**Kick-off: payload drone for survey contractors and university field labs**

Our catalogue customers carry cameras and sampling instruments over quarries, bridges and plant. They need a multirotor payload drone that one person can take out of a van and fly. We plan 100 a year.

**What it must do**
- Carry 5.8 kg. Instruments measure up to 200 x 200 x 200 mm and bolt on with four M4 screws on a 100 mm square.
- Weigh 19.2 kg ready to fly without payload, so that take-off stays within the 25 kg class.
- Hover for 0.3 hours with full payload, on 4.2 kW.
- Use the packs that customers already own and charge: 44.4 V, 16 Ah, 130 x 191 x 78 mm, 4.25 kg each.
- Pass no more than a tenth of the rotor shake in hover on to the instrument.
- Hold position and heading near steelwork and ground-based radio interference.
- Come down under control after losing any one motor or any one pack.
- Let a person at the aircraft, or the pilot from afar, cut all motors even if the autopilot hangs.

**Handling**
- Travel within 650 x 850 mm of floor and 1,250 mm of height, with rotors fitted.
- Be made ready by one person without tools in ten minutes.
- Stand a landing at three times take-off weight on two legs, and a 50 N sideways knock on anything that stands up from the body.
- Work outdoors and survive a light shower.

**Making it**
- Works cost EUR 7,500 without packs, and no more than EUR 4,000 for tooling.
- We are a light-metal job shop with two assemblers. We have no extraction for cutting carbon fibre.

# The design

**What the weight and the hover ask for**

At 25 kg the aircraft weighs 245 N. I size for 272 N (27.7 kg), because my sum of the pieces comes out heavy. For control in gusts I want twice the weight: 550 N, or 137 N an arm and 69 N a rotor.

Eight rotors can sit on eight arms or in pairs on four. With 610 mm rotors and 50 mm between tips, a flat ring needs hubs 862 mm from the centre. It spans 2,335 mm and has eight folds. Coaxial pairs on a hub diagonal of 1,400 mm span 2,010 mm and have four folds. Four large single rotors would be simpler, but losing one loses the aircraft.

Rotor size follows from the 4.2 kW. Taking each pair as one disc, ideal hover power is 4 x 68^1.5 / √(2 x 1.225 x 0.292) = 2.65 kW, so 4.2 kW leaves room for 63 % overall efficiency. With 500 mm rotors the ideal rises to 3.2 kW, and that efficiency would need 5.1 kW. I take bought 24 x 8.4 inch propellers.

**Motors, and a pack for each rotor level**

Each rotor sits directly on an outrunner of 160 rpm/V. By estimate it needs 1.15 N m at 3,650 rpm in hover and 2.3 N m at 5,200 rpm at full throttle. The motor gives 2 N m continuously and 3 N m at peak, so full throttle is for short bursts. Two 10 x 19 x 5 mm ball bearings carry the shaft.

Two packs hold 2 x 44.4 x 16 = 1,421 Wh. One feeds the upper motors and the other the lower, so every arm keeps a rotor if a pack fails. Each pack gives 4,200 / 44.4 / 2 = 47 A in hover and about 147 A at full throttle. That is 37 A for each 60 A controller. Loaded to three quarters, as is usual, the main fuse needs 147 / 0.75 = 196 A, so it is a 200 A one; 150 A would leave only 3 A in hand. The aircraft's battery plugs are rated at 200 A too, and the leads from them to the power boards are 6 AWG.

Each supply has a solid-state drive switch. A latching button in the rear wall, or relays in the radio, opens both switches without the autopilot.

**A shallow box instead of a thick plate**

Thrust bends each arm's root with 137 N x 425 mm = 58 N m. A single plate with a 60 mm wide ear would need 7.6 mm to stay at 100 MPa, and would weigh about 3.3 kg. Two 1.5 mm plates 46 mm apart take the same moment as about 1.2 kN each, rising to 1.4 kN at the arm's inner end, 490 mm from the rotor axis, and weigh 1.3 kg before their openings are cut. Channel walls, clamped by twenty standoffs, close the box and carry its shear. The electronics lie inside under a hatch.

Carbon would be lighter, but we can't cut it here, and bought-in cut parts work against the cost aim. Plates, walls and tubes are therefore aluminium.

**Arms that fold upwards**

Folded sideways, the two arms of one side would collide: their pins are 597 mm apart, and each arm reaches 440 mm beyond its pin. Folded upright, they stand at the body's corners.

A fork and a tongue share a 6 mm pin. Thrust pushes in the folding direction, so the lock must carry the full 54 N m. A threaded sleeve (M40 x 1.5) closes over both halves, and its cone draws the tongue's shoulder onto the fork. At the sleeve's thread relief, 40.3 mm inside and 44 mm outside, the stress is about 22 MPa. A captive hand screw keeps the sleeve from unscrewing.

The arm tube is 30 x 1.2 mm. Where it leaves the tongue it sees 137 N x 280 mm = 38 N m, or 51 MPa. Its 27.6 mm bore lets the motor plugs through.

**Pods**

Two identical milled halves clamp round a collar on the tube. Each carries a motor outside and its controller inside, against the metal that the rotors blow on.

**Packs, payload and legs below the frame**

Side by side, the packs would take 260 mm, nearly the frame's whole width. End to end they fit a bay 220 mm wide, and each slides out through its own door.

The payload plate hangs on four silicone buffers of 13 N/mm. With 5.8 kg it sinks 1.1 mm and bounces at √(52,000 / 5.8) / 2π = 15 Hz, against 61 Hz from the rotors.

Three square tubes of 25 x 1.5 mm cross the bay. Two carry the legs and one the towers. A landing at three times weight on two legs puts 408 N on each. The beam sees 408 N x 155 mm = 63 N m at its bolt holes, or 80 MPa. The 18 x 1.5 mm leg tube sees 67 MPa where it leaves its ferrule, from bending and thrust together.

**Position and heading without trusting a compass**

Steelwork misleads a compass, so heading comes from two satellite antennas 380 mm apart. On the deck they would look straight at ground interference. They stand in metal funnels on rod towers beside the body, and a funnel's rim hides everything below about 25 degrees, seen from the centre of its antenna's top. Low satellites are lost too. In plan the rotor tips pass 77 mm from the funnels.

**Making a hundred a year**

Plates and walls are cut by laser, and the walls are bent. Fold parts, root blocks and mount halves are turned or milled from 6061. Hatch and trays are routed from phenolic laminate, which insulates.

One injection mould could use up the tooling budget, so doors, pod covers, dome and funnel lids are sintered in nylon. That leaves only small tools, such as the funnel's mandrel and the foot's mould.

Motors, propellers, controllers, autopilot, radio, receivers and buffers are bought.

**Leads through a moving joint**

Seven leads run through each fork, under the tongue and along the tube. Folding draws 24 mm of harness, which a loose coil in the tube gives. A rubber grommet in the fork's tail keeps the pull off the plugs.

**Assembly and service**

1. Fit the boards and autopilot to the lower plate.
2. Build the arms complete with harness, screw them down and plug them in.
3. Add the bay with its beams, tray and payload plate, then the walls and legs.
4. Close the top plate and hatch, and build the towers.
5. Fit rotors and packs last.

In service, 14 screws open the hatch, and two thumb screws open each pack door.

**Check against the brief**

Three changes asked for below aren't in the model that follows yet, and each of them holds up its release: the lighter frame, the boom for the stop button and the quick-release plate.

- Payload of 5.8 kg and its M4 square: lift met on the thrust estimate, 550 N against 272 N; the four threads are provided.
- Instrument size: met, but only for flat landing sites. The buffer bolts end 231 mm above the ground. A 200 mm wide instrument needs 25 mm spacers to clear them as the buffers give, and then has about 25 mm below it on level ground.
- 19.2 kg empty: missed, about 21.9 kg. Take-off with full payload is 27.7 kg. Within 25 kg it carries 3.1 kg, less the weight of the packs' adapter leads. This is the price of aluminium. Frame, arms and towers must lose 2.7 kg and whatever the packs' adapter leads and the changes below add; what bought-in carbon parts would save and cost has to be worked out.
- 0.3 hours on 4.2 kW: to be tested. It uses 1,260 Wh, 89 % of the charge. Keeping 15 % back gives 17 minutes, one too few. The lighter frame must bring it: at 25 kg the hover takes 4.2 x (25 / 27.7)^1.5 = 3.6 kW, which gives 20 minutes with the same reserve.
- Customers' packs: met in size and voltage, two of them, but their leads need the aircraft's anti-spark plug. An adapter lead of 6 AWG for each pack comes in the box, made to the plug that the customer names with the order, so that nobody resolders a live pack. Whether the packs' own plugs and leads bear 147 A must still be checked.
- A tenth of the shake: to be tested. Without damping, 1 / ((61/15)² − 1) = 6 % passes vertically.
- Position and heading: to be tested near interference.
- Loss of a motor or pack: missed at 27.7 kg, to be tested at 25 kg. Four rotors lift about 275 N against 272 N, and a steady descent needs as much lift as a hover, so at full payload nothing is left to steer or brake with, and the motors run above their continuous torque. At 25 kg, 275 / 245 leaves 12 % for steering, so full payload must wait for the lighter frame, and the test must show that 12 % is enough. The motors then still need 2.3 x 245 / 275 = 2.05 N m, just over their continuous 2 N m, so how long a descent they bear has to be measured too.
- Motor cut without the autopilot: met from afar by the circuit from the radio, missed at the aircraft. The button cuts the motors too, but while they turn a hand reaches it only through the 380 mm gap between the rear rotors, so its place is a weak spot. The button must move to a folding boom that reaches out past the rear rotors, which adds weight, and be tested there. The boom's hinge and catch, its stiffness and the way of the leads through it have to be worked out.
- Travel size: met, about 583 x 755 x 1,123 mm, but only with the blades along the arms. The rotors turn freely when folded, so four red hook-and-loop straps of 25 x 500 mm come in the box. One goes round each folded arm's tube and the two blades beside it, 200 mm from the rotor axis, where the loop takes about 390 mm. It comes off before flight.
- Ready in ten minutes: missed. Unfolding and fitting packs need no tools, but bolting on an instrument takes a key; the time is to be tested. The screws sit 50 mm inside the edges of a 200 mm instrument, where no fingers reach. A quick-release plate 25 mm high, bolted to the instrument beforehand, must replace the spacers, and its hold under shake be tested. Its catch, its seat on the payload plate and its weight have to be worked out.
- Landing: to be tested. Beams and leg tubes are well below yield, but the bay's thin walls share the load.
- 50 N knock: to be tested. The rods see 112 MPa, but their M3 end joints and the tower beam's seat in the bay are unproven.
- Light shower: to be tested. The hatch gasket stops drips, but the frame is vented.
- Works cost and tooling: not costed. Aluminium stock, identical pod halves and printed covers serve them. Before release, prices for parts and tools must be added up, and so must the assembly hours, to show whether two assemblers can build 100 a year.

The current at full throttle is also to be measured on nearly empty packs, where it may be higher than the 147 A that the main fuses are chosen for.

design.py (build123d, millimetres) builds the pieces and their assembly, and ends with product, the parts list, where each made piece names the folder of its shop programs. Its other words: bodies: what moves as one, the first standing still; joins: how the copies of a body hold; joints: a tree, each at 0 in the pose drawn; stops: copies that meet at the end of a range; springs: their two ends; cables: drawn only; order: each copy with the way it comes from, and how far; show: about six seconds of the product at work; carries: the load of its use; yearly: how many are made in a year; spec: the ratings, loads, sizes and flows of such a product; drives: what moves each axis; tools: tool points with their payload; balances: it walks, flies, swims or balances; tolerances: datums, sizes and fits that matter, by piece. Part 1 of 3:

FILE: design.py
"""Coaxial eight-rotor payload drone: a long plate frame over a battery bay, four folding arms, four legs, two antenna towers."""

import functools
import math

from build123d import *

# The front of the aircraft is -y. Arms: 1 rear right, 2 rear left, 3 front left, 4 front right.

# ---------------------------------------------------------------- layout
HUB = 495  # rotor axes from both centre planes
ARM_Z = 416  # arm axes above the floor
ARM_ANGLE = 30  # arms against the x axis
PITCH = {2: 0.4, 3: 0.5, 4: 0.7, 5: 0.8, 6: 1}  # ISO metric coarse
CLEAR = {2: 2.4, 3: 3.4, 4: 4.5}  # clearance holes
CLOSE_HOLE, TAPPING_HOLE = 4.2, 2.5  # for an M4 screw that serves as a pin; for a tapping screw of 2.2
EDGE_BREAK, LEAD_IN, LONG_LEAD_IN = 0.3, 0.5, 1
GLUE_GAP = 0.15  # on the diameter

# ---------------------------------------------------------------- centre frame
PLATE_T = 1.5
PANEL_T = 2
FRAME_H = 46  # clear between the plates
FRAME_X, FRAME_Y = 133, 303  # half sizes of the plates
FLOOR_Z, ROOF_Z = ARM_Z - FRAME_H / 2, ARM_Z + FRAME_H / 2
UNDER_Z, DECK_Z = FLOOR_Z - PLATE_T, ROOF_Z + PLATE_T
EAR_W, EAR_OVER = 60, 2  # the plates' corners over the root blocks
WALL_T, WALL_R, WALL_FLANGE = 1, 1.5, 16  # channels; the standoffs clamp their flanges to both plates, so that they carry the frame's shear
SIDE_X, SIDE_L, END_Y, END_L = 129, 506, 299, 205  # outer face and length
STANDOFF_D, STANDOFF_L, STANDOFF_THREAD, STANDOFF_INSET = 8, FRAME_H - 2 * WALL_T, 11, 10
SIDE_STATIONS, END_STATIONS = (-210, -150, -50, 50, 150, 210), (-92, -58, 58, 92)  # standoffs along each wall
SIDE_STANDOFFS = [(sx * (SIDE_X - STANDOFF_INSET), y) for sx in (1, -1) for y in SIDE_STATIONS]
END_STANDOFFS = [(x, sy * (END_Y - STANDOFF_INSET)) for sy in (1, -1) for x in END_STATIONS]
STANDOFFS = SIDE_STANDOFFS + END_STANDOFFS
OPENING = (196, 340, 20)  # under the hatch: width, length, corner radius
HATCH = (226, 370, 20)
HATCH_SCREWS = [(sx * 105.5, y) for sx in (1, -1) for y in (-160, -80, 0, 80, 160)] + [(x, sy * 177.5) for sy in (1, -1) for x in (-40, 40)]
FLOOR_WINDOWS = [((34, 100), (0, 0)), *((size, (0, s * y)) for size, y in (((80, 90), 122), ((70, 56), 212)) for s in (1, -1)),
                 *(((44, 50), (s * 76, 36)) for s in (1, -1)), ((44, 70), (-76, -54))]  # air from the bay, and room under the live terminals
GASKET_T, GASKET_SET, SPACER_D = 3, 2, 6  # closed-cell foam, free and squeezed down to its spacers
HATCH_Z = DECK_Z + GASKET_SET
CLINCH_HOLE = 4.2
PORT_D = 12.2  # for an M12 button or socket
STOP_BUTTON_X, STOP_BUTTON_D, STOP_BUTTON_TRAVEL, STOP_BUTTON_DEEP = 32, 16, 4, 34  # in the rear wall
CAMERA, CAMERA_Z, LENS = (19, 19, 18), 4, (12, 12)  # the lens stands ahead of the battery plug
CAMERA_BASE, CAMERA_CHEEK, CAMERA_MOUNT = (40, 3), 2.5, [(0, 15), (0, -15)]
SOCKET_X, SOCKET_BODY, SOCKET_PITCH = -30, (24, 14), 26  # battery socket in each end wall
SMALL_GROMMET, LARGE_GROMMET, GROMMET_LIP = (8, 3), (16, 12), 1.5  # hole, bore
BAY_PORT = (75, -45)  # cables from the frame into the bay

# ---------------------------------------------------------------- arm; x runs outward, from the rotor axis or from the fold
ROOT_X = -425  # outer face of the outer root block
ROOT_W, ROOT_T, ROOT_PITCH = 54, 10, 60
ROOT_SCREW_Y, ROOT_THREAD = 22, 10
ROOT_XS = (ROOT_X - ROOT_T / 2, ROOT_X - ROOT_T / 2 - ROOT_PITCH)
TAIL_D, TAIL_BORE, TAIL_FLOOR = 36, 32, -16
TAIL_GROMMET_T, GROMMET_SEAT, GROMMET_SQUEEZE, HARNESS_D = 6, 33, 0.6, 10  # the seven leads make a bundle of 11
FOLD_X, FOLD_RANGE = -393, 90  # the pin lies across the arm, under the sleeve: all four arms fold upright
FORK_L, FORK_COLLAR = FOLD_X - ROOT_XS[1] + ROOT_T / 2 + TAIL_GROMMET_T, (ROOT_X - FOLD_X, -28)
BARREL_D, BARREL_PLAY = 38, 0.16  # room for hard anodising on both faces
PIN_Z, PIN_D, PIN_L, PIN_HOLE, PIN_SCREW_Y, BUSH = 9, 6, 28, 6.03, 9.7, (8, 10)  # the pin slips in, and a set screw holds it
PIN_ZONE = 0.06  # position of both pin holes from seat and barrel, so that the barrels line up within the sleeve's play
TONGUE_W, TONGUE_PLAY, HEEL_R, TONGUE_BACK = 14, 0.2, 8, 8.5  # folded, the tongue's back meets the floor of the fork's slot
CHEEK_X, CHEEK_RELIEF, FLAT_X, FLAT_Z = 30, 1, -14, 15.5  # the cheeks' ends meet the tongue's shoulder; the sleeve stands on their flats when folded
FORK_WAY, WAY_R = (-15, 7), 5  # the cable way under the tongue, from one height to another, passes an XT60 plug
UNION_D, UNION_PITCH, UNION_X, UNION_RELIEF = 40, 1.5, (-25, -15), (37.6, 40.3)  # M40 x 1.5, with its relief on the fork and in the sleeve
TUBE_X, TUBE_PIN_X = 38, 43
CONE_X, CONE_L, NECK_D, TONGUE_L = 48, 4, 35, 113  # the sleeve's cone draws the shoulder hard onto the cheeks
SLEEVE_D, SLEEVE_X, SLEEVE_MOUTH, SLEEVE_END_D = 44, -298, -26.5, 43  # outside; outer end, from the rotor axis; inner end
SLEEVE_END, THREAD_END, LAND_END, CLIP_ROOM = SLEEVE_X - FOLD_X, -11.5, 62, 40.3
SLEEVE_TRAVEL, SLEEVE_FOLDED = CHEEK_X + 0.5 - SLEEVE_MOUTH, FLAT_Z - PIN_Z - SLEEVE_MOUTH  # clear of the cheeks; down on their flats
LOCK_X, LOCK_GROOVE = 75, (4.4, 1)  # the lock screw goes home only in its two grooves: for flight, and folded
LOCK_XS, LOCK_FLOOR = (LOCK_X, LOCK_X + SLEEVE_FOLDED), (NECK_D - BARREL_PLAY) / 2 - LOCK_GROOVE[1]
BAND_D, BAND_L, BAND_RAMP = 50, 14, 3  # a knurled band carries the lock screw's thread
LOCK_DOG, LOCK_CLIP, CLIP_PLAY = (4, 1.3), (3.2, 7, 0.6), 0.04  # an E-clip DIN 6799 behind its tip keeps the screw in the sleeve
LOCK_THREAD_L, LOCK_RELIEF, LOCK_HEAD_D, LOCK_HEAD_L = 15, (3.8, 1.5), 10, 11
LOCK_TRAVEL = math.sqrt(CLIP_ROOM**2 - LOCK_CLIP[1] ** 2) / 2 - LOCK_FLOOR - LOCK_DOG[1] - LOCK_CLIP[2]
SPRING_WIRE, SPRING_D, SPRING_COILS, SPRING_FREE = 0.8, 7.4, 3.5, 11.5  # 18 N under the lock screw's head keep it from shaking loose
SPRING_FITTED = LOCK_FLOOR + LOCK_THREAD_L - BAND_D / 2
TUBE_D, TUBE_WALL = 30, 1.2
COLLAR_X, COLLAR_D, COLLAR_NECK_D, COLLAR_LIP, COLLAR_BEVEL = -88, 38, 34, 3, 2
POD_PIN_X, POD_PIN_HOLE = -45, 3.2

# ---------------------------------------------------------------- pod: two like halves, split in the arm's plane
MOUNT_H, MOUNT_W, MOUNT_NOSE, MOUNT_BACK, MOUNT_NECK = 24, 66, 38, -35, -56
MOUNT_FLOOR, MOUNT_WALL, MOUNT_EDGE, MOUNT_R = 4, 3, 1.5, 5
MOUNT_CORNER = 12  # the box's slanted corners beside the neck
NECK_W, NECK_H, LUG_W, LUG_H, CLAMP_GAP = 35, 21, 56, 8, 0.5
CLAMP_SCREW_Y, NOSE_SCREW, NOSE_SINK, NOSE_SINK_D, NOSE_THREAD = 22.5, (32, 27), 10, 6, 8
MOTOR_SINK = 9  # ISO 10642 M4
COVER_SCREW_Z = 13
LAMP_NOTCH = (14, 4)
PHASE_X, PHASE_HOLE, PHASE_RECESS = 25, 12, (14.2, 1)  # the bush's flange is trapped under the motor
TUBE_L = MOUNT_BACK + MOUNT_WALL - COLLAR_LIP - FOLD_X - TUBE_X
COVER = (44, 58, 9, 1.5)  # high, wide, deep, wall
LAMP_BOARD, BOARD_T = (34, 44), 1.6
LAMP_WINDOW, WINDOW_PLAY = (9, 38, 1.5), 0.6
ESC, ESC_X, ESC_EAR_Y, ESC_EAR_T = (34, 52, 13), -3, 19, 1.5
MOTOR_D, MOTOR_H, MOTOR_BASE_D, MOTOR_BASE_T, MOTOR_PCD = 66, 44, 62, 6, 32  # 4 x M4 on 32
STATOR_D, STATOR_Z, STATOR_H, STATOR_SLOTS, MAGNETS = 57, 13, 16, 24, 28
BEARING, BEARING_ZS = (10, 19, 5), (3, 28)  # 6800
SEAT_D, SEAT_PCD, PILOT_D = 30, 20, 10  # rotor seat: 4 x M3 on 20, with a pilot
ROTOR_HUB_T, DISC_T, BLADE_LAND, BLADE_STEPS = 6, 2, 0.6, 18
# radius, leading edge, width, fall to the trailing edge, thickness, height of the leading edge, camber: 24 x 8.4 inch
BLADE = [(0, 19, 38, 0, 5, 3, 0), (18, 17, 34, 0.6, 5, 3.3, 0), (36, 14, 29, 4, 4.8, 4.6, 0.3), (58, 16, 41, 13, 4.4, 6.2, 1.2),
         (85, 21, 56, 21, 4.1, 7, 2.2), (120, 22, 56, 16, 3.7, 7.5, 2.4), (160, 20, 51, 11, 3.2, 8, 2.2), (200, 17, 44, 7.5, 2.8, 8.8, 1.9),
         (240, 13, 36, 5, 2.3, 9.7, 1.5), (272, 8, 28, 3.5, 1.9, 10.5, 1.1), (293, 3, 19, 2.2, 1.6, 11, 0.7), (305, -2, 10, 1.1, 1.3, 11.2, 0.3)]
CHORD_STATIONS = (0, 0.04, 0.15, 0.31, 0.5, 0.69, 0.85, 0.96, 1)
UPPER_ANGLES, LOWER_ANGLES = (70, 100, 128, 17), (38, 115, 8, 14)
UPPER_SENSE = (1, -1, 1, -1)  # 1: anticlockwise from above; each lower rotor turns the other way

# ---------------------------------------------------------------- bay, legs and belly
BAY_X, BAY_Y, BAY_Z, BAY_T, BAY_R = 110, 260, 270, 1, 1.5
BAY_FLANGE_X, BAY_FLANGE_Y = 127, 240
BEAM, BEAM_WALL, BEAM_PLAY, BEAM_NOTCH = 25, 1.5, 0.6, 6
BEAM_Z = BAY_Z + BAY_T + BEAM / 2
BEAM_BOLT_X, CRUSH_D, CRUSH_HOLE, CRUSH_L = 90, 8, 8.2, BEAM - BEAM_WALL  # a sleeve in the beam round each upright bolt
LEG_Y, FOOT_X, LEG_LEAN = 234, 245, 12
LEG_X = FOOT_X - BEAM_Z * math.tan(math.radians(LEG_LEAN))  # where the leg's axis crosses the beam's
LEG_L = BEAM_Z / math.cos(math.radians(LEG_LEAN))
LEG_BEAM_X = 168  # half length
TENON, TENON_L, TENON_R, TENON_BORE, TENON_BOLTS = BEAM - 2 * BEAM_WALL - 0.3, 34, 2, 16, (-26, -9)
BRACKET_L, BRACKET_TOP, BRACKET_DROP, BRACKET_END_W = 41, 15, 26, 22
SPIGOT_D, SPIGOT_PLAY, SPIGOT_L, SPIGOT_PIN = 16, 0.08, 27, 14
FERRULE_NECK, FERRULE_CONE, FERRULE_D, FERRULE_L, FERRULE_SOCKET, FERRULE_BORE = (19, 14), 5, 24, 46, 24, 9
LEG_D, LEG_WALL = 18, 1.5
FOOT_D, FOOT_TOP_D, FOOT_H, FOOT_GRIP = 33, 22, 22, 0.6
LEG_TUBE_L = 234
LEG_TUBE_TOP = BRACKET_DROP + FERRULE_L - FERRULE_SOCKET
DOOR_DEEP, DOOR_H, DOOR_WALL, DOOR_LIP, DOOR_PLAY = 32, 116, 1.6, 3, 0.5
DOOR_SCREW_Y, DOOR_SCREW_Z, DOOR_HOLE = BAY_Y - 7, 345, 4
DOOR_RIB_X = 26
LEAD_X, LEAD_Z, LEAD_WINDOW = 50, 326, (40, 24)
TRAY, TRAY_T, TRAY_Z, TRAY_NOSE = (206, 524), 3, BEAM_Z + BEAM / 2, (46, 15)
TRAY_WINDOWS = [((160, 90), (0, 0)), *(((100, 80), (0, s * 177)) for s in (1, -1))]  # cables, and air to the packs' undersides
BATTERY, BATTERY_R, BATTERY_Y = (130, 191, 78), 4, 75  # 12 cells, 16 Ah; its edges; its inner end
STRAP_W, STRAP_T, STRAP_BAR, BUCKLE, BUCKLE_Z = 25, 1.5, (32, 9, 3), (31, 5, 16), 48  # lengthwise over the pack, buckled at its outer end
STRAP_SLOT = (STRAP_W + 2.5, 2 * STRAP_T + 0.2)
STRAP_YS = (BATTERY_Y - STRAP_T / 2, BATTERY_Y + BATTERY[1] + STRAP_T / 2)
RAIL, RAIL_L, RAIL_X, RAIL_HOLES = 15, 172, BATTERY[0] / 2 + 1, [(8.5, -78), (8.5, 78)]  # plastic angles guide the pack and hold it sideways without chafing it
RAIL_Y = (TRAY[1] - RAIL_L) / 2
STOP, STOP_WALL, STOP_PAD, STOP_PAD_X = 20, 1.5, (48, 16, 2), 40
STOP_Y = BATTERY_Y - STOP_PAD[2]
BUFFERS = [(sx * 95, sy * 65) for sy in (1, -1) for sx in (1, -1)]
# The plate rests on four soft buffers of 13 N/mm: 5.8 kg sink 1.1 mm and bounce at 15 Hz, a quarter of the rotors' speed. Rings above it snub the rebound, and the bolts catch it
BUFFER_D, BUFFER_H, BUFFER_NECK, BUFFER_BORE = 16, 15, 11, 6
BUFFER_WASHER = (BUFFER_D, 4.3, 1)
PAYLOAD_PLATE, PAYLOAD_FACE = (224, 150, 4), 100  # 4 x M4 on a square of 100
PAYLOAD_Z = BAY_Z - BUFFER_H - PAYLOAD_PLATE[2]
BUFFER_Z = PAYLOAD_Z - BUFFER_H
PAYLOAD_SOCKET, PAYLOAD_SOCKET_AT = (16, 15, 11), (-90, -190)  # across, under the floor, above it; ahead of the payload, where a hand reaches it
WHIPS, WHIP_PLACES = ((13, 84), (8, 49)), [(-20, -118), (74, -118)]  # diameter, length
WHIP_STUD, WHIP_STUD_L, WHIP_HOLE = 6, 6, 6.5
RANGER, RANGER_AT, RANGER_SCREWS, RANGER_PORT = (58, 62, 17), (79, 227), [(-19, -36), (19, -36)], (12, -22)
TRAY_PORT = (75, -28)  # where the leads pass the tray's middle window

# ---------------------------------------------------------------- towers and dome
TOWER_X, TOWER_Y = 190, 120
TOWER_BEAM_X, TOWER_BOLTS = 228, (-25, 25)
TOWER_FOOT, TOWER_FOOT_T, TOWER_FOOT_R = (100, 116, 18), 3, 4
ROD_D, ROD_L, ROD_PITCH, ROD_THREAD = 6, 355, 86, 8  # a tower bears a knock of 50 N at its funnel
HEAD_D, HEAD_T, HEAD_EAR_R = 114, 3, 6
ROD_Z = TRAY_Z + TOWER_FOOT_T
FUNNEL_Z = ROD_Z + ROD_L + HEAD_T
FUNNEL_T, FUNNEL_FOOT_R, FUNNEL_KNEE, FUNNEL_RIM_R, FUNNEL_BEND = 1, 56, 28, 100, 3  # inside; the cone stands at 45 degrees
FUNNEL_H = FUNNEL_KNEE + FUNNEL_RIM_R - FUNNEL_FOOT_R
LID_T, LID_CROWN, LID_SKIRT, RIM_SCREW_R = 1.5, 4, 12, 93
ANTENNA_D, ANTENNA_H, ANTENNA_PCD = 80, 24, 60
ANTENNA_JACK, COAX_Y, COMPASS_HOLE = (6.35, 10), 82, 6  # an SMA jack under the antenna
DOME_Y, DOME_D, DOME_H, DOME_WALL, DOME_POST_R, DOME_SCREW_R = 70, 74, 30, 1.6, 22, 28
DOME_Z = HATCH_Z + PANEL_T + STANDOFF_L

# ---------------------------------------------------------------- electronics, all
POST_H = 8
POWER_BOARD, POWER_BOARD_T, POWER_BOARD_Y = (110, 90), 2, 122
POWER_HOLES = [(sx * 49, sy * 12) for sx in (1, -1) for sy in (1, -1)]
OUTPUT_X, XT60, XT60_PITCH, XT60_BACK = 44, (15.5, 8.4), 7.2, 7.5  # XT60PW
AUX_AT, SENSE_AT = [(14, -27), (14, -19)], (-22, 18)
TERMINAL_NUT, TERMINAL_HOLE, TERMINAL_D, TAB_T = (6.4, 9.5, 3), 5.3, 11, 0.8  # broaching nuts M5 under the board: hole, body, height; the tabs that are bolted on it
LUG_SCREWS, LUG_L, LUG_BARREL = [(-9, -37), (9, -37)], 20, (8, 5.6, 11)  # plus, minus
FUSE_AT, FUSE_PITCH, FUSE = (-21, -10), 30, (12, 16, 8)  # MIDI
SWITCH_AT, SWITCH_PITCH, SWITCH = (13, 15), 38, (30, 24, 14)
SWITCH_MINUS, SWITCH_MINUS_AT = (19, 15), (36, 15)  # the minus lead of the switch's gate driver: where it leaves the case, and its plug
REGULATOR, REGULATOR_HOLES, REGULATOR_AT = (40, 60), [(-16, -26), (16, 26)], (78, -135)
REGULATOR_IN, REGULATOR_OUT = (6, -25), [(-12, 25), (2, 25)]
BOARD_HOLE, BOARD_R, PACK_VOLTS = 3.2, 2, 44.4
PILOT_TRAY, DAMPER_D, DAMPER_H, DAMPER_WAIST = (70, 110), 10, 15, 5  # gel bobbins of 0.5 N/mm: the autopilot's 0.1 kg bounces at 22 Hz, against the rotors' 61 and 122
DAMPERS = [(sx * 27, sy * 47) for sx in (1, -1) for sy in (1, -1)]
AUTOPILOT, AUTOPILOT_SCREWS = (44, 94, 22), [(-15, -30), (15, 30)]
RECEIVER, RECEIVER_AT, RECEIVER_SCREWS = (36, 56, 12), (78, 36), [(0, -33), (0, 33)]
RADIO, RADIO_AT, RADIO_SCREWS = (30, 78, 15), (-78, -54), [(0, -44), (0, 44)]
COMPASS = (22, 22, 9)

UP = (Align.CENTER, Align.CENTER, Align.MIN)
DOWN = (Align.CENTER, Align.CENTER, Align.MAX)
FLIP = Rot(180, 0, 0)
HALF_TURN = Rot(0, 0, 180)


def facing(origin, way, x_dir=None):
    """A place whose z axis points along way."""
    return Location(Plane(origin, x_dir=x_dir, z_dir=way))


def circle_of(radius, count, start=0):
    return [(radius * math.cos(math.radians(start + 360 * k / count)), radius * math.sin(math.radians(start + 360 * k / count))) for k in range(count)]


def square_of(pitch):
    return [(sx * pitch / 2, sy * pitch / 2) for sx, sy in ((1, 1), (-1, 1), (-1, -1), (1, -1))]


def moved(points, by):
    return [(x + by[0], y + by[1]) for x, y in points]


def turned(points):
    """The points and their twins, half a turn about the centre."""
    return [*points, *((-x, -y) for x, y in points)]


def spot(place, *point):
    return (place * Pos(*point)).position


def bore(d, depth):
    Cylinder(d / 2, depth, align=DOWN, mode=Mode.SUBTRACT)


def tapped(d, depth):
    """A blind thread, with its tap drill three pitches deeper."""
    bore(d, depth)
    bore(d - PITCH[d], depth + 3 * PITCH[d])


def holes(d, points):
    with Locations(*points):
        Circle(d / 2, mode=Mode.SUBTRACT)


def lathe_section(points, plane):
    with BuildSketch(plane) as section:
        Polygon(*points, align=None)
    return section.sketch


def near(shapes, *points):
    return [min(shapes, key=lambda v: (v.center() - Vector(*p)).length) for p in points]


HEADINGS = (ARM_ANGLE, 180 - ARM_ANGLE, 180 + ARM_ANGLE, -ARM_ANGLE)
HUBS = square_of(2 * HUB)
ARMS = [Location((x, y, ARM_Z), (0, 0, heading)) for (x, y), heading in zip(HUBS, HEADINGS)]
ROOT_SCREWS = [tuple(spot(arm, x, y))[:2] for arm in ARMS for x in ROOT_XS for y in (ROOT_SCREW_Y, -ROOT_SCREW_Y)]
POWER_POSTS = turned(moved(POWER_HOLES, (0, -POWER_BOARD_Y)))
PAYLOAD_REGULATOR_AT = (REGULATOR_AT[0], -REGULATOR_AT[1])
REGULATOR_POSTS = turned(moved(REGULATOR_HOLES, REGULATOR_AT) + moved(REGULATOR_HOLES, PAYLOAD_REGULATOR_AT))
RECEIVERS = [(sx * RECEIVER_AT[0], RECEIVER_AT[1]) for sx in (1, -1)]
UNIT_POSTS = REGULATOR_POSTS + [p for at in RECEIVERS for p in moved(RECEIVER_SCREWS, at)] + moved(RADIO_SCREWS, RADIO_AT)
FUSE_SCREWS = moved([(0, -FUSE_PITCH / 2), (0, FUSE_PITCH / 2)], FUSE_AT)
SWITCH_SCREWS = moved([(0, -SWITCH_PITCH / 2), (0, SWITCH_PITCH / 2)], SWITCH_AT)
TERMINALS = LUG_SCREWS + FUSE_SCREWS + SWITCH_SCREWS
RAIL_SCREWS = turned([(sx * (RAIL_X + x), RAIL_Y + y) for sx in (1, -1) for x, y in RAIL_HOLES])
BEAM_YS = (LEG_Y, -LEG_Y, TOWER_Y)
BEAM_BOLTS = [(sx * BEAM_BOLT_X, y) for y in BEAM_YS for sx in (1, -1)]
DOME_POSTS = circle_of(DOME_POST_R, 3, 90)
DOME_SCREWS = circle_of(DOME_SCREW_R, 3, 30)
MOTOR_SCREWS = circle_of(MOTOR_PCD / 2, 4, 45)
SEAT_SCREWS = circle_of(SEAT_PCD / 2, 4, 45)
ANTENNA_SCREWS = circle_of(ANTENNA_PCD / 2, 4)
RANGER_CABLE = moved([RANGER_PORT], RANGER_AT)[0]


# ================================================================ centre frame
def frame_outline():
    """Both plates: a long rectangle with an ear under each arm, and the screws that they share."""
    slope = math.tan(math.radians(ARM_ANGLE))
    side, end = spot(ARMS[0], ROOT_X + EAR_OVER, -EAR_W / 2), spot(ARMS[0], ROOT_X + EAR_OVER, EAR_W / 2)
    corner = [(FRAME_X, side.Y - (side.X - FRAME_X) * slope), (side.X, side.Y), (end.X, end.Y), (end.X - (end.Y - FRAME_Y) / slope, FRAME_Y)]
    with BuildSketch() as plate:
        Polygon(*turned(corner + [(-x, y) for x, y in reversed(corner)]), align=None)
        fillet(plate.vertices(), 4)
        holes(CLEAR[4], STANDOFFS + ROOT_SCREWS)
    return plate.sketch


def make_lower_plate():
    with BuildPart() as plate:
        with BuildSketch():
            add(frame_outline())
            holes(CLEAR[3], POWER_POSTS + UNIT_POSTS + DAMPERS)
            for size, at in FLOOR_WINDOWS:
                with Locations(at):
                    RectangleRounded(*size, 12, mode=Mode.SUBTRACT)
            holes(LARGE_GROMMET[0], [BAY_PORT])
        extrude(amount=PLATE_T)
    return plate.part


def make_top_plate():
    with BuildPart() as plate:
        with BuildSketch():
            add(frame_outline())
            RectangleRounded(*OPENING, mode=Mode.SUBTRACT)
            holes(CLINCH_HOLE, HATCH_SCREWS)
        extrude(amount=PLATE_T)
    return plate.part


def wall_openings(rounds, socket=True):
    """What is cut from a wall's web: round holes, as (diameter, centres), and the battery socket's window and screws."""
    with BuildSketch() as cuts:
        for d, points in rounds:
            with Locations(*points):
                Circle(d / 2)
        if socket:
            with Locations((SOCKET_X, 0)):
                RectangleRounded(SOCKET_BODY[0] + 0.4, SOCKET_BODY[1] + 0.4, 2)
                with GridLocations(0, SOCKET_PITCH, 1, 2):
                    Circle(CLEAR[3] / 2)
    return cuts.sketch


SIDE_WALL = (SIDE_L, SIDE_STATIONS, wall_openings([(SMALL_GROMMET[0], [(COAX_Y, 0)])], socket=False))
FRONT_WALL = (END_L, END_STATIONS, wall_openings([(SMALL_GROMMET[0], [(0, 0)]), (CLINCH_HOLE, CAMERA_MOUNT)]))
REAR_WALL = (END_L, END_STATIONS, wall_openings([(PORT_D, [(0, 0)]), (STOP_BUTTON_D + 0.2, [(STOP_BUTTON_X, 0)])]))


def channel_wall(length, stations, openings):
    """The web's outer face lies on z = 0, and the flanges point down."""
    t, top = WALL_T, FRAME_H / 2
    with BuildPart() as wall:
        with BuildSketch(Plane.YZ) as section:
            Polygon((0, 0), (0, -t), (top - t, -t), (top - t, -WALL_FLANGE), (top, -WALL_FLANGE), (top, 0), align=None)
            fillet(near(section.vertices(), (top, 0)), WALL_R + t)
            fillet(near(section.vertices(), (top - t, -t)), WALL_R)
            mirror(about=Plane.YZ)
        extrude(amount=length / 2, both=True)
        extrude(openings, amount=-t, mode=Mode.SUBTRACT)
        with Locations(*[facing((x, top, -STANDOFF_INSET), (0, 1, 0)) for x in stations]):
            bore(CLEAR[4], FRAME_H)
    return wall.part


def make_side_wall():
    return channel_wall(*SIDE_WALL)


def make_end_wall():
    return channel_wall(*FRONT_WALL)


def make_rear_wall():
    return channel_wall(*REAR_WALL)


CAMERA_PIVOT = CAMERA_Z + CAMERA[2] / 2


def make_camera_bracket():
    """Holds the camera by the two M2 threads in its sides; z points out of the front wall."""
    high, thick = CAMERA_BASE
    with BuildPart() as bracket:
        with BuildSketch(Plane.YZ.offset(CAMERA[0] / 2)) as cheek:
            Polygon((-9, 0), (9, 0), (5, CAMERA_PIVOT + 5), (-5, CAMERA_PIVOT + 5), align=None)
            fillet(cheek.vertices().group_by(Axis.Y)[-1], 4)
            holes(CLEAR[2], [(0, CAMERA_PIVOT)])
        extrude(amount=CAMERA_CHEEK)
        mirror(about=Plane.YZ)
        with BuildSketch():
            RectangleRounded(CAMERA[0] + 2 * CAMERA_CHEEK, high, 4)
            holes(CLEAR[3], CAMERA_MOUNT)
            holes(SMALL_GROMMET[0] + 2 * GROMMET_LIP + 1, [(0, 0)])
        extrude(amount=thick)
    return bracket.part


def make_hatch():
    with BuildPart() as hatch:
        with BuildSketch():
            RectangleRounded(*HATCH)
            holes(CLEAR[3], HATCH_SCREWS)
            holes(CLEAR[4], moved(DOME_POSTS, (0, DOME_Y)))
            holes(SMALL_GROMMET[0], [(0, DOME_Y)])
        extrude(amount=PANEL_T)
    return hatch.part


def make_hatch_gasket():
    """Keeps drips off the electronics; the frame itself is vented, not sealed."""
    with BuildPart() as gasket:
        with BuildSketch():
            RectangleRounded(*HATCH)
            RectangleRounded(*OPENING, mode=Mode.SUBTRACT)
            holes(SPACER_D, HATCH_SCREWS)
        extrude(amount=GASKET_T)
    return gasket.part


def make_standoff():
    with BuildPart() as standoff:
        Cylinder(STANDOFF_D / 2, STANDOFF_L, align=UP)
        chamfer(standoff.edges().filter_by(GeomType.CIRCLE), EDGE_BREAK)
        with Locations(Pos(0, 0, STANDOFF_L), FLIP):
            tapped(4, STANDOFF_THREAD)
    return standoff.part


def make_autopilot_tray():
    with BuildPart() as tray:
        with BuildSketch():
            RectangleRounded(*PILOT_TRAY, 8)
            RectangleRounded(24, 40, 6, mode=Mode.SUBTRACT)
            holes(CLEAR[3], DAMPERS + AUTOPILOT_SCREWS)
        extrude(amount=PANEL_T)
    return tray.part


def make_dome_base():
    with BuildPart() as base:
        with BuildSketch():
            Circle(DOME_D / 2)
            holes(CLEAR[4], DOME_POSTS)
            holes(TAPPING_HOLE, DOME_SCREWS)
            holes(COMPASS_HOLE, [(0, 0)])
        extrude(amount=PANEL_T)
    return base.part


def make_dome():
    ball = (DOME_D**2 / 4 + DOME_H**2) / (2 * DOME_H)
    with BuildPart() as dome:
        with Locations((0, 0, DOME_H - ball)):
            Sphere(ball)
            Sphere(ball - DOME_WALL, mode=Mode.SUBTRACT)
        split(bisect_by=Plane.XY)
        with Locations(*DOME_SCREWS):
            Cylinder(2.8, 8, align=UP)
            with Locations(FLIP):
                bore(1.8, 6)
        with PolarLocations(DOME_SCREW_R + 4.6, 3, 30):
            Box(5, 2, 6, align=UP)  # ties each boss to the wall
    return dome.part


# ================================================================ arm
def root_block_plan():
    with BuildSketch() as plan:
        RectangleRounded(ROOT_W, FRAME_H, 1)
    return plan.sketch


def make_root_block():
    """Lies flat here: x across the arm, y up, z along the arm."""
    with BuildPart() as block:
        extrude(root_block_plan(), amount=ROOT_T / 2, both=True)
        Cylinder(TAIL_D / 2, ROOT_T, mode=Mode.SUBTRACT)
        chamfer(block.edges().filter_by(GeomType.CIRCLE).filter_by(lambda e: e.radius > 2), LEAD_IN)
        with Locations(*[facing((sx * ROOT_SCREW_Y, sy * FRAME_H / 2, 0), (0, sy, 0)) for sx, sy in square_of(2)]):
            tapped(4, ROOT_THREAD)
        with Locations(facing((0, FRAME_H / 2, 0), (0, 1, 0))):
            bore(4, 8)  # the set screw that clocks the fork
    return block.part


FORK_TAIL_R, BARREL_R, NECK_R = (TAIL_D - GLUE_GAP) / 2, (BARREL_D - BARREL_PLAY) / 2, (NECK_D - BARREL_PLAY) / 2
SLOT_W, TONGUE_Z = TONGUE_W + TONGUE_PLAY, (PIN_Z - HEEL_R, PIN_Z + TONGUE_BACK)
SEAT_X = CONE_X - CONE_L * BARREL_PLAY / (BARREL_D - NECK_D)  # where the tongue's cone, run on, meets the sleeve's bore
BAND_X = (LOCK_X - BAND_L / 2, LOCK_X + BAND_L / 2)


def make_fold_fork():
    """The fixed half of the fold: its tail lies in the root blocks, and the sleeve screws onto it."""
    c, (collar, face), (start, end), thread, relief = LEAD_IN, FORK_COLLAR, UNION_X, UNION_D / 2, UNION_RELIEF[0] / 2
    seat, outer = GROMMET_SEAT / 2, SLEEVE_D / 2
    with BuildPart() as fork:
        revolve(lathe_section([(-FORK_L, seat + EDGE_BREAK), (-FORK_L, FORK_TAIL_R - c), (c - FORK_L, FORK_TAIL_R), (collar, FORK_TAIL_R), (collar, outer - c), (collar + c, outer),
                               (face - c, outer), (face, outer - c), (face, relief), (start, relief), (start, thread), (end - thread + BARREL_R, thread), (end, BARREL_R),
                               (CHEEK_X - c, BARREL_R), (CHEEK_X, BARREL_R - c), (CHEEK_X, 0), (TAIL_FLOOR, 0), (TAIL_FLOOR, TAIL_BORE / 2),
                               (TAIL_GROMMET_T - FORK_L, TAIL_BORE / 2), (TAIL_GROMMET_T - FORK_L, seat), (EDGE_BREAK - FORK_L, seat)], Plane.XY), Axis.X)
        with Locations((-TONGUE_BACK, 0, 0)):
            Box(2 * CHEEK_X, SLOT_W, UNION_D, align=(Align.MIN, Align.CENTER, Align.CENTER), mode=Mode.SUBTRACT)
        with Locations((FLAT_X, 0, FLAT_Z), (CHEEK_X - CHEEK_RELIEF, 0, PIN_Z)):  # the flats, and room for the shoulder to swing
            Box(2 * CHEEK_X, UNION_D, UNION_D, align=(Align.MIN, Align.CENTER, Align.MIN), mode=Mode.SUBTRACT)
        with BuildSketch(Plane.YZ.offset(TAIL_FLOOR)):
            with Locations((0, sum(FORK_WAY) / 2)):
                RectangleRounded(SLOT_W, FORK_WAY[1] - FORK_WAY[0], WAY_R)
        extrude(amount=-TAIL_FLOOR, mode=Mode.SUBTRACT)
        with Locations(facing((0, BARREL_R, PIN_Z), (0, 1, 0))):
            bore(PIN_HOLE, BARREL_D)
        with Locations((0, PIN_SCREW_Y, FLAT_Z)):
            bore(3, FLAT_Z - PIN_Z)
        with Locations(*[(x - FOLD_X, 0, TAIL_D / 2) for x in ROOT_XS]):
            bore(CLOSE_HOLE, 5)
    return fork.part


def tongue_way():
    """The cable way through the shoulder is flush with the tongue's underside and with the tube's bore, so that the harness meets no edge."""
    with BuildSketch(Plane.YZ.offset(CHEEK_X)) as way:
        Circle(TUBE_D / 2 - TUBE_WALL)
        with Locations((0, TONGUE_Z[0])):
            Rectangle(TUBE_D, TUBE_D, align=(Align.CENTER, Align.MIN), mode=Mode.SUBTRACT)
        fillet(way.vertices().group_by(Axis.Y)[-1], WAY_R + 1)
    return way.sketch


def make_fold_tongue():
    """The moving half of the fold, bonded on the arm tube. The harness bends round its heel."""
    c, socket, (wide, deep) = LEAD_IN, (TUBE_D + GLUE_GAP) / 2, LOCK_GROOVE
    grooves = [(x + side * wide / 2, r) for x in LOCK_XS for side, r in ((-1, NECK_R), (-1, NECK_R - deep), (1, NECK_R - deep), (1, NECK_R))]
    with BuildPart() as tongue:
        revolve(lathe_section([(CHEEK_X, 0), (CHEEK_X, BARREL_R), (CONE_X, BARREL_R), (CONE_X + CONE_L, NECK_R), *grooves, (TONGUE_L - c, NECK_R), (TONGUE_L, NECK_R - c),
                               (TONGUE_L, socket + c), (TONGUE_L - c, socket), (TUBE_X, socket), (TUBE_X, 0)], Plane.XY), Axis.X)
        with BuildSketch(Plane.XZ) as side:
            with Locations((-HEEL_R, TONGUE_Z[0])):
                Rectangle(HEEL_R + CHEEK_X, HEEL_R + TONGUE_BACK, align=(Align.MIN, Align.MIN))
            fillet(side.vertices().group_by(Axis.X)[0], HEEL_R)
            holes(BUSH[0], [(0, PIN_Z)])
        extrude(amount=TONGUE_W / 2, both=True)
        extrude(tongue_way(), amount=TUBE_X - CHEEK_X, mode=Mode.SUBTRACT)
        with Locations((TUBE_PIN_X, 0, BARREL_D / 2)):
            bore(4, 6)
    return tongue.part


def make_lock_sleeve():
    """A union nut over both halves of the fold: screwed tight, it leaves no play and carries the bending."""
    c, inner, outer, thread, relief = LEAD_IN, BARREL_D / 2, SLEEVE_D / 2, UNION_D / 2, UNION_RELIEF[1] / 2
    with BuildPart() as sleeve:
        revolve(lathe_section([(SLEEVE_MOUTH, thread), (SLEEVE_MOUTH, outer - EDGE_BREAK), (SLEEVE_MOUTH + EDGE_BREAK, outer), (BAND_X[0] - BAND_RAMP, outer), (BAND_X[0], BAND_D / 2),
                               (BAND_X[1], BAND_D / 2), (SLEEVE_END, SLEEVE_END_D / 2), (SLEEVE_END, CLIP_ROOM / 2), (LAND_END, CLIP_ROOM / 2), (LAND_END, NECK_D / 2 + c),
                               (LAND_END - c, NECK_D / 2), (SEAT_X + CONE_L, NECK_D / 2), (SEAT_X, inner), (THREAD_END, inner), (THREAD_END, relief),
                               (THREAD_END - 2 * UNION_PITCH, relief), (THREAD_END - 2 * UNION_PITCH, thread)], Plane.XY), Axis.X)
        with Locations(facing((LOCK_X, 0, -BAND_D / 2), (0, 0, -1))):
            bore(5, 8)
    return sleeve.part


CLIP_GROOVE = (LOCK_DOG[1], LOCK_DOG[1] + LOCK_CLIP[2] + CLIP_PLAY)


def make_lock_screw():
    """M5, with a dog point, a groove for its clip and a knurled head; its tip is at z = 0."""
    c, head, top, dog, groove = LEAD_IN, LOCK_HEAD_D / 2, LOCK_THREAD_L + LOCK_HEAD_L, LOCK_DOG[0] / 2, LOCK_CLIP[0] / 2
    neck, thread, (low, high) = LOCK_RELIEF[0] / 2, LOCK_THREAD_L - LOCK_RELIEF[1], CLIP_GROOVE
    with BuildPart() as screw:
        revolve(lathe_section([(0, 0), (dog - EDGE_BREAK, 0), (dog, EDGE_BREAK), (dog, low), (groove, low), (groove, high), (dog, high), (2.5, high + c), (2.5, thread), (neck, thread),
                               (neck, LOCK_THREAD_L), (head - c, LOCK_THREAD_L), (head, LOCK_THREAD_L + c), (head, top - c), (head - c, top), (0, top)], Plane.XZ), Axis.Z)
    return screw.part


def make_lock_spring():
    with BuildPart() as spring:
        Cylinder(SPRING_D / 2, SPRING_FITTED, align=UP)
        Cylinder(SPRING_D / 2 - SPRING_WIRE, SPRING_FITTED, align=UP, mode=Mode.SUBTRACT)
    return spring.part


def make_tail_grommet():
    """Slit, to go round the threaded harness; its seat in the fork squeezes it shut on the leads, so that folding doesn't pull on the plugs."""
    with BuildPart() as grip:
        with BuildSketch():
            Circle((GROMMET_SEAT + GROMMET_SQUEEZE) / 2)
            holes(HARNESS_D, [(0, 0)])
            Rectangle(GROMMET_SEAT, 1, align=(Align.MIN, Align.CENTER), mode=Mode.SUBTRACT)
        extrude(amount=TAIL_GROMMET_T)
    return grip.part


def make_arm_tube():
    with BuildPart() as tube:
        with BuildSketch(Plane.YZ):
            Circle(TUBE_D / 2)
            Circle(TUBE_D / 2 - TUBE_WALL, mode=Mode.SUBTRACT)
        extrude(amount=TUBE_L)
        with Locations((TUBE_PIN_X - TUBE_X, 0, TUBE_D / 2)):
            bore(CLOSE_HOLE, 4)
        with Locations((POD_PIN_X - FOLD_X - TUBE_X, 0, TUBE_D / 2)):
            bore(POD_PIN_HOLE, TUBE_D)
    return tube.part


def make_pod_collar():
    """Bonded on the tube's end, so that the pod's clamp bears on metal."""
    c, socket, end = LEAD_IN, (TUBE_D + GLUE_GAP) / 2, MOUNT_BACK + MOUNT_WALL
    with BuildPart() as collar:
        revolve(lathe_section([(COLLAR_X, socket + c), (COLLAR_X, COLLAR_D / 2 - COLLAR_BEVEL), (COLLAR_X + COLLAR_BEVEL, COLLAR_D / 2),
                               (MOUNT_NECK, COLLAR_D / 2), (MOUNT_NECK, COLLAR_NECK_D / 2),
                               (end - c, COLLAR_NECK_D / 2), (end, COLLAR_NECK_D / 2 - c), (end, TUBE_D / 2 - TUBE_WALL), (end - COLLAR_LIP, TUBE_D / 2 - TUBE_WALL),
                               (end - COLLAR_LIP, socket), (COLLAR_X + c, socket)], Plane.XY), Axis.X)
        with Locations((POD_PIN_X, 0, COLLAR_NECK_D / 2)):
            bore(POD_PIN_HOLE, COLLAR_NECK_D)
    return collar.part


def mount_plan(half_points, radius):
    with BuildSketch() as plan:
        Polygon(*half_points, *((x, -y) for x, y in reversed(half_points)), align=None)
        fillet(plan.vertices(), radius)
    return plan.sketch


MOUNT_SHOULDER = [(MOUNT_NOSE, MOUNT_W / 2), (MOUNT_BACK + MOUNT_CORNER, MOUNT_W / 2)]


def mount_box_plan():
    return mount_plan([*MOUNT_SHOULDER, (MOUNT_BACK, MOUNT_W / 2 - MOUNT_CORNER)], MOUNT_R)


def mount_lug_plan():
    return mount_plan([MOUNT_SHOULDER[0], (MOUNT_BACK + 4, MOUNT_W / 2), (MOUNT_NECK, LUG_W / 2)], MOUNT_R)


def mount_neck_plan():
    """The box and the neck together, as the cutter runs round them."""
    with BuildSketch() as plan:
        Polygon(*(half := [*MOUNT_SHOULDER, (MOUNT_BACK, MOUNT_W / 2 - MOUNT_CORNER), (MOUNT_BACK - MOUNT_W / 2 + MOUNT_CORNER + NECK_W / 2, NECK_W / 2), (MOUNT_NECK, NECK_W / 2)]),
                *((x, -y) for x, y in reversed(half)), align=None)
        fillet(plan.vertices().filter_by(lambda v: v.X > MOUNT_NECK + 1 and abs(v.X - MOUNT_BACK) > 0.1), MOUNT_R)
    return plan.sketch


def mount_pocket_plan():
    x0, x1, y = MOUNT_BACK + MOUNT_WALL, MOUNT_NOSE - MOUNT_WALL, MOUNT_W / 2 - MOUNT_WALL + 0.5
    return mount_plan([(x1, y - MOUNT_CORNER - 1), (x1 - MOUNT_CORNER - 1, y), (x0 + MOUNT_CORNER - 1, y), (x0, y - MOUNT_CORNER + 1)], MOUNT_R + 0.5)


def make_mount_half():
    """Carries one motor and, inside, its controller. Screws pass through on the +y side and thread into the -y side, so two halves make a pod."""
    with BuildPart() as half:
        extrude(mount_box_plan(), amount=MOUNT_H)
        chamfer(half.edges().group_by(Axis.Z)[-1], MOUNT_EDGE)
        extrude(mount_neck_plan(), amount=NECK_H)
        extrude(mount_lug_plan(), amount=LUG_H)
        extrude(mount_pocket_plan(), amount=MOUNT_H - MOUNT_FLOOR, mode=Mode.SUBTRACT)
        with Locations(facing((MOUNT_BACK + MOUNT_WALL + 2, 0, 0), (1, 0, 0))):
            bore(COLLAR_NECK_D, MOUNT_W)  # saddle
        split(bisect_by=Plane.XY.offset(CLAMP_GAP / 2))  # the halves stand apart, on washers at the nose, so that they squeeze
        with Locations((MOUNT_NOSE, 0, 0)):
            Box(4 * MOUNT_WALL, LAMP_NOTCH[0], 2 * LAMP_NOTCH[1], mode=Mode.SUBTRACT)
        with Locations((PHASE_X, 0, MOUNT_H)):
            bore(PHASE_HOLE, MOUNT_FLOOR)
            bore(*PHASE_RECESS)
        with Locations(*[Pos(x, y, MOUNT_H - MOUNT_FLOOR) * FLIP for x, y in MOTOR_SCREWS]):
            bore(CLEAR[4], MOUNT_FLOOR)
            Cone(CLEAR[4] / 2, MOTOR_SINK / 2, (MOTOR_SINK - CLEAR[4]) / 2, align=DOWN, mode=Mode.SUBTRACT)
        with Locations(*[(ESC_X, s * ESC_EAR_Y, MOUNT_H) for s in (1, -1)]):
            bore(3, MOUNT_FLOOR)
        for side, d in ((1, CLEAR[4]), (-1, 4)):
            with Locations((POD_PIN_X, side * CLAMP_SCREW_Y, LUG_H)):
                bore(d, LUG_H)
        with Locations((*NOSE_SCREW, MOUNT_H)):
            bore(CLEAR[3], MOUNT_H)
            bore(NOSE_SINK_D, NOSE_SINK)
        with Locations(Pos(NOSE_SCREW[0], -NOSE_SCREW[1]) * FLIP):
            tapped(3, NOSE_THREAD)
        with Locations((POD_PIN_X, 0, NECK_H)):
            bore(3, 6)
        with Locations(facing((MOUNT_NOSE, 0, COVER_SCREW_Z), (1, 0, 0))):
            bore(3, MOUNT_WALL)
    return half.part


COVER_SCREWS = [(COVER_SCREW_Z, 0), (-COVER_SCREW_Z, 0)]
COVER_SEAT = 6  # under the screw heads


def make_pod_cover():
    """Closes the pod's nose over the lamp; x is upright and z points outward."""
    high, wide, deep, wall = COVER
    with BuildPart() as cover:
        with BuildSketch():
            RectangleRounded(high, wide, 6)
        extrude(amount=deep)
        chamfer(cover.edges().group_by(Axis.Z)[-1], 2)
        with BuildSketch():
            RectangleRounded(high - 2 * wall, wide - 2 * wall, 6 - wall)
        extrude(amount=deep - wall - 1, mode=Mode.SUBTRACT)
        with Locations(*[(x, y, BOARD_T) for x, y in COVER_SCREWS]):
            Cylinder(4.2, deep - BOARD_T, align=UP)
        with Locations(*[(x, y, deep) for x, y in COVER_SCREWS]):
            bore(CLEAR[3], deep)
            bore(6.2, deep - COVER_SEAT)
        with BuildSketch(Plane.XY.offset(deep)):
            SlotOverall(LAMP_WINDOW[1] + WINDOW_PLAY, LAMP_WINDOW[0] + WINDOW_PLAY, rotation=90)
        extrude(amount=-LAMP_WINDOW[2], mode=Mode.SUBTRACT)
        with BuildSketch(Plane.XY.offset(deep)):
            SlotOverall(LAMP_WINDOW[1] - 3, LAMP_WINDOW[0] - 3, rotation=90)
        extrude(amount=-deep, mode=Mode.SUBTRACT)
    return cover.part


def make_lamp_window():
    with BuildPart() as window:
        with BuildSketch():
            SlotOverall(LAMP_WINDOW[1], LAMP_WINDOW[0], rotation=90)
        extrude(amount=LAMP_WINDOW[2])
    return window.part


# ================================================================ rotors: bought carbon propellers, and their clamp disc
def aerofoil(row, side, hand):
    """The back and the face of a blade, which end in a land at both edges. side: which of the two blades; hand: 1 turns anticlockwise."""
    r, lead, width, fall, thick, height, camber = row
    tail = 0.5 + 0.6 * min(r / 60, 1)  # the hub's section is even, the blade's thins toward its trailing edge
    peak = 0.5 / (0.5 + tail)
    upper, lower = [], []
    for t in CHORD_STATIONS:
        half = (BLADE_LAND + (thick - BLADE_LAND) * (t / peak) ** 0.5 * ((1 - t) / (1 - peak)) ** tail) / 2
        y, z = side * hand * (lead - t * width), height - t * fall + 4 * camber * t * (1 - t)
        upper.append(Vector(side * r, y, z + half))
        lower.append(Vector(side * r, y, z - half))
    upper, lower, steps = upper[::side * hand], lower[::side * hand][::-1], list(range(len(upper)))
    return Edge.make_spline(upper, parameters=steps), Edge.make_spline(lower, parameters=steps)


def blade_row(r):
    """The blade's sizes at any radius, on curves that pass through the listed ones and never overshoot them."""
    rates = [[(v - u) / (b[0] - a[0]) for u, v in zip(a, b)] for a, b in zip(BLADE, BLADE[1:])]
    slopes = [rates[0], *([2 * p * q / (p + q) if p * q > 0 else 0 for p, q in zip(a, b)] for a, b in zip(rates, rates[1:])), rates[-1]]
    k = max(i for i, row in enumerate(BLADE[:-1]) if row[0] <= r)
    step = BLADE[k + 1][0] - BLADE[k][0]
    t = (r - BLADE[k][0]) / step
    return [(1 + 2 * t) * (1 - t) ** 2 * a + t * (1 - t) ** 2 * step * p + t * t * (3 - 2 * t) * b + t * t * (t - 1) * step * q
            for a, b, p, q in zip(BLADE[k], BLADE[k + 1], slopes[k], slopes[k + 1])]


def aerofoils(hand):
    """From one tip to the other."""
    return [aerofoil(blade_row(BLADE[-1][0] * abs(k) / BLADE_STEPS), -1 if k < 0 else 1, hand) for k in range(-BLADE_STEPS, BLADE_STEPS + 1)]


def rotor(hand):
    with BuildPart() as propeller:
        add(Solid.make_loft([Wire([back, Edge.make_line(back @ 1, face @ 0), face, Edge.make_line(face @ 1, back @ 0)]) for back, face in aerofoils(hand)]))
        Cylinder(SEAT_D / 2, ROTOR_HUB_T, align=UP)
        with BuildSketch():
            Circle(PILOT_D / 2)
            with Locations(*SEAT_SCREWS):
                Circle(CLEAR[3] / 2)
        extrude(amount=ROTOR_HUB_T, mode=Mode.SUBTRACT)
    return propeller.part


def make_anticlockwise_rotor():
    return rotor(1)


def make_clockwise_rotor():
    return rotor(-1)


def make_rotor_disc():
    with BuildPart() as disc:
        with BuildSketch():
            Circle(SEAT_D / 2)
            holes(CLEAR[3], SEAT_SCREWS)
            holes(PILOT_D - 2, [(0, 0)])
        extrude(amount=DISC_T)
    return disc.part

# ================================================================ bay
def make_bay():
    """A hat section that hangs under the frame; the three beams pass through its walls."""
    t = BAY_T
    outside = [(BAY_X, BAY_Z), (BAY_X, UNDER_Z - t)]
    inside = [(BAY_X - t, UNDER_Z), (BAY_X - t, BAY_Z + t)]
    half = [*outside, (BAY_FLANGE_X, UNDER_Z - t), (BAY_FLANGE_X, UNDER_Z), *inside]
    with BuildPart() as bay:
        with BuildSketch(Plane.XZ) as section:
            Polygon((0, BAY_Z), *half, (0, BAY_Z + t), align=None)
            fillet(near(section.vertices(), outside[0], inside[0]), BAY_R + t)
            fillet(near(section.vertices(), outside[1], inside[1]), BAY_R)
            mirror(about=Plane.YZ)
        extrude(amount=BAY_Y, both=True)
        with Locations(*[(0, s * (BAY_FLANGE_Y + BAY_Y), UNDER_Z - t - BAY_R) for s in (1, -1)]):
            Box(3 * BAY_X, 2 * BAY_Y, 5, align=UP, mode=Mode.SUBTRACT)  # the flanges end short of the root screws
        with Locations(*[(s * (BAY_X - BEAM_NOTCH + 5), y, TRAY_Z + BEAM_PLAY / 2) for y in BEAM_YS for s in (1, -1)]):
            Box(10, BEAM + BEAM_PLAY, 2 * BEAM, align=DOWN, mode=Mode.SUBTRACT)
        with Locations(*[(x, y, UNDER_Z) for x, y in SIDE_STANDOFFS]):
            bore(CLEAR[4], t)
        with Locations(*[facing((sx * BAY_X, sy * DOOR_SCREW_Y, DOOR_SCREW_Z), (sx, 0, 0)) for sx, sy in square_of(2)]):
            bore(DOOR_HOLE, t)
        with BuildSketch(Plane.XY.offset(BAY_Z)):
            for d, points in BAY_FLOOR_HOLES:
                with Locations(*points):
                    Circle(d / 2)
        extrude(amount=t, mode=Mode.SUBTRACT)
    return bay.part


BAY_FLOOR_HOLES = [(CLEAR[4], BEAM_BOLTS + BUFFERS), (CLINCH_HOLE, moved(RANGER_SCREWS, RANGER_AT)),
                   (WHIP_HOLE, WHIP_PLACES), (SMALL_GROMMET[0], [RANGER_CABLE]), (PORT_D, [PAYLOAD_SOCKET_AT])]


def door_body(inset):
    with BuildPart() as body:
        with BuildSketch(Plane.YZ):
            front, top = DOOR_DEEP - inset, DOOR_H - inset
            Polygon((0, inset), (front - 5, inset), (front, inset + 5), (front, top - 12), (front - 12, top), (0, top), align=None)
        extrude(amount=BAY_X, both=True)
        with BuildSketch():
            RectangleRounded(2 * (BAY_X - inset), 2 * front, 8 - inset)
        extrude(amount=DOOR_H, mode=Mode.INTERSECT)
    return body.part


def door_ribs():
    with BuildPart() as ribs:
        with Locations(*[(s * DOOR_RIB_X, BATTERY_Y + BATTERY[1] + 2 - BAY_Y) for s in (1, -1)]):
            Box(2, DOOR_DEEP, DOOR_H, align=(Align.CENTER, Align.MIN, Align.MIN))
        add(door_body(DOOR_WALL / 2), mode=Mode.INTERSECT)
    return ribs.part


def make_bay_door():
    """y points out of the bay. The lip braces the bay's mouth, and two ribs catch the battery should its strap slip."""
    inner, screw_z = BAY_X - BAY_T, DOOR_SCREW_Z - BAY_Z
    with BuildPart() as door:
        add(door_body(0))
        add(door_body(DOOR_WALL), mode=Mode.SUBTRACT)
        lip = BAY_T + DOOR_PLAY
        for inset, amount in ((BAY_T, -2), (lip, DOOR_LIP)):  # a rim inside the door, and the lip on it
            with BuildSketch(Plane.XZ):
                with Locations((0, DOOR_H / 2)):
                    RectangleRounded(2 * (BAY_X - inset), DOOR_H - 2 * inset, 2)
                    RectangleRounded(2 * (BAY_X - lip - DOOR_WALL), DOOR_H - 2 * (lip + DOOR_WALL), 1, mode=Mode.SUBTRACT)
            extrude(amount=amount)
        with Locations(*[(s * (inner - 3.5), -5, screw_z) for s in (1, -1)]):
            Box(7, 16, 16)
        with Locations(*[facing((s * inner, DOOR_SCREW_Y - BAY_Y, screw_z), (s, 0, 0)) for s in (1, -1)]):
            bore(4, 7)  # for an M3 insert
        add(door_ribs())
        with BuildSketch(Plane.XZ.offset(-DOOR_DEEP)):
            with Locations((LEAD_X, LEAD_Z - BAY_Z)):
                RectangleRounded(*LEAD_WINDOW, 6)  # the battery's plug passes through
            with Locations(*[(-40 - 11 * k, LEAD_Z - BAY_Z) for k in range(5)]):
                SlotOverall(50, 4, rotation=90)  # vents
        extrude(amount=DOOR_WALL, mode=Mode.SUBTRACT)
    return door.part


def make_battery_tray():
    with BuildPart() as tray:
        with BuildSketch() as plan:
            RectangleRounded(*TRAY, 6)
            RectangleRounded(TRAY_NOSE[0], TRAY[1] + 2 * TRAY_NOSE[1], 6)
            fillet(plan.vertices().filter_by(lambda v: abs(abs(v.X) - TRAY_NOSE[0] / 2) + abs(abs(v.Y) - TRAY[1] / 2) < 0.1), 4)
            holes(CLEAR[4], BEAM_BOLTS + BUFFERS)
            holes(CLEAR[3], RAIL_SCREWS)
            holes(10, [RANGER_CABLE])
            with Locations(*turned([(0, y) for y in STRAP_YS])):
                SlotOverall(*STRAP_SLOT, mode=Mode.SUBTRACT)
            for size, at in TRAY_WINDOWS:
                with Locations(at):
                    RectangleRounded(*size, 10, mode=Mode.SUBTRACT)
        extrude(amount=TRAY_T)
    return tray.part


STOP_HOLES = [(x, STOP_Y - y) for x, y in BUFFERS[:2]]


def make_battery_stop():
    with BuildPart() as stop:
        with BuildSketch(Plane.YZ):
            Polygon((0, 0), (STOP, 0), (STOP, STOP_WALL), (STOP_WALL, STOP_WALL), (STOP_WALL, STOP), (0, STOP), align=None)
        extrude(amount=TRAY[0] / 2, both=True)
        with Locations(*[(x, y, STOP_WALL) for x, y in STOP_HOLES]):
            bore(CLEAR[4], STOP_WALL)
    return stop.part


def make_battery_rail():
    with BuildPart() as rail:
        with BuildSketch(Plane.XZ):
            Polygon((0, 0), (RAIL, 0), (RAIL, STOP_WALL), (STOP_WALL, STOP_WALL), (STOP_WALL, RAIL), (0, RAIL), align=None)
        extrude(amount=RAIL_L / 2, both=True)
        with Locations(*[(x, y, STOP_WALL) for x, y in RAIL_HOLES]):
            bore(CLEAR[3], STOP_WALL)
    return rail.part


def make_stop_pad():
    with BuildPart() as pad:
        with BuildSketch():
            RectangleRounded(*STOP_PAD[:2], 3)
        extrude(amount=STOP_PAD[2])
    return pad.part


def make_payload_plate():
    with BuildPart() as plate:
        with BuildSketch():
            RectangleRounded(*PAYLOAD_PLATE[:2], 10)
            RectangleRounded(84, 110, 10, mode=Mode.SUBTRACT)
            with Locations((80, 0), (-80, 0)):
                RectangleRounded(44, 110, 10, mode=Mode.SUBTRACT)
            holes(BUFFER_NECK, BUFFERS)
            holes(4, square_of(PAYLOAD_FACE))
        extrude(amount=PAYLOAD_PLATE[2])
    return plate.part


# ================================================================ beams and legs
def beam(half_length, upright, across):
    with BuildPart() as tube:
        with BuildSketch(Plane.YZ):
            Rectangle(BEAM, BEAM)
            Rectangle(BEAM - 2 * BEAM_WALL, BEAM - 2 * BEAM_WALL, mode=Mode.SUBTRACT)
        extrude(amount=half_length, both=True)
        with Locations(*[(x, 0, BEAM / 2) for x in upright], *[facing((x, BEAM / 2, 0), (0, 1, 0)) for x in across]):
            bore(CLEAR[4], BEAM)
        with Locations(*[(x, 0, BEAM / 2) for x in upright]):
            bore(CRUSH_HOLE, 2 * BEAM_WALL)
    return tube.part


def make_crush_sleeve():
    with BuildPart() as sleeve:
        Cylinder(CRUSH_D / 2, CRUSH_L, align=UP)
        chamfer(sleeve.edges().filter_by(GeomType.CIRCLE), EDGE_BREAK)
        Cylinder(CLEAR[4] / 2, CRUSH_L, align=UP, mode=Mode.SUBTRACT)
    return sleeve.part


LEG_BEAM_HOLES = ([BEAM_BOLT_X, -BEAM_BOLT_X], [s * (LEG_BEAM_X + x) for s in (1, -1) for x in TENON_BOLTS])
TOWER_BEAM_HOLES = ([s * x for s in (1, -1) for x in (BEAM_BOLT_X, *(TOWER_X + b for b in TOWER_BOLTS))], [])


def make_leg_beam():
    return beam(LEG_BEAM_X, *LEG_BEAM_HOLES)


def make_tower_beam():
    return beam(TOWER_BEAM_X, *TOWER_BEAM_HOLES)


LEG_AXIS = Pos(LEG_X - LEG_BEAM_X, 0, 0) * Rot(0, -LEG_LEAN, 0)  # from the beam's end; z runs up the leg
LEG_PIN = spot(LEG_AXIS, 0, 0, SPIGOT_PIN - BRACKET_DROP)
BRACKET_HOLES = [*((x, 0) for x in TENON_BOLTS), (LEG_PIN.X, LEG_PIN.Z)]
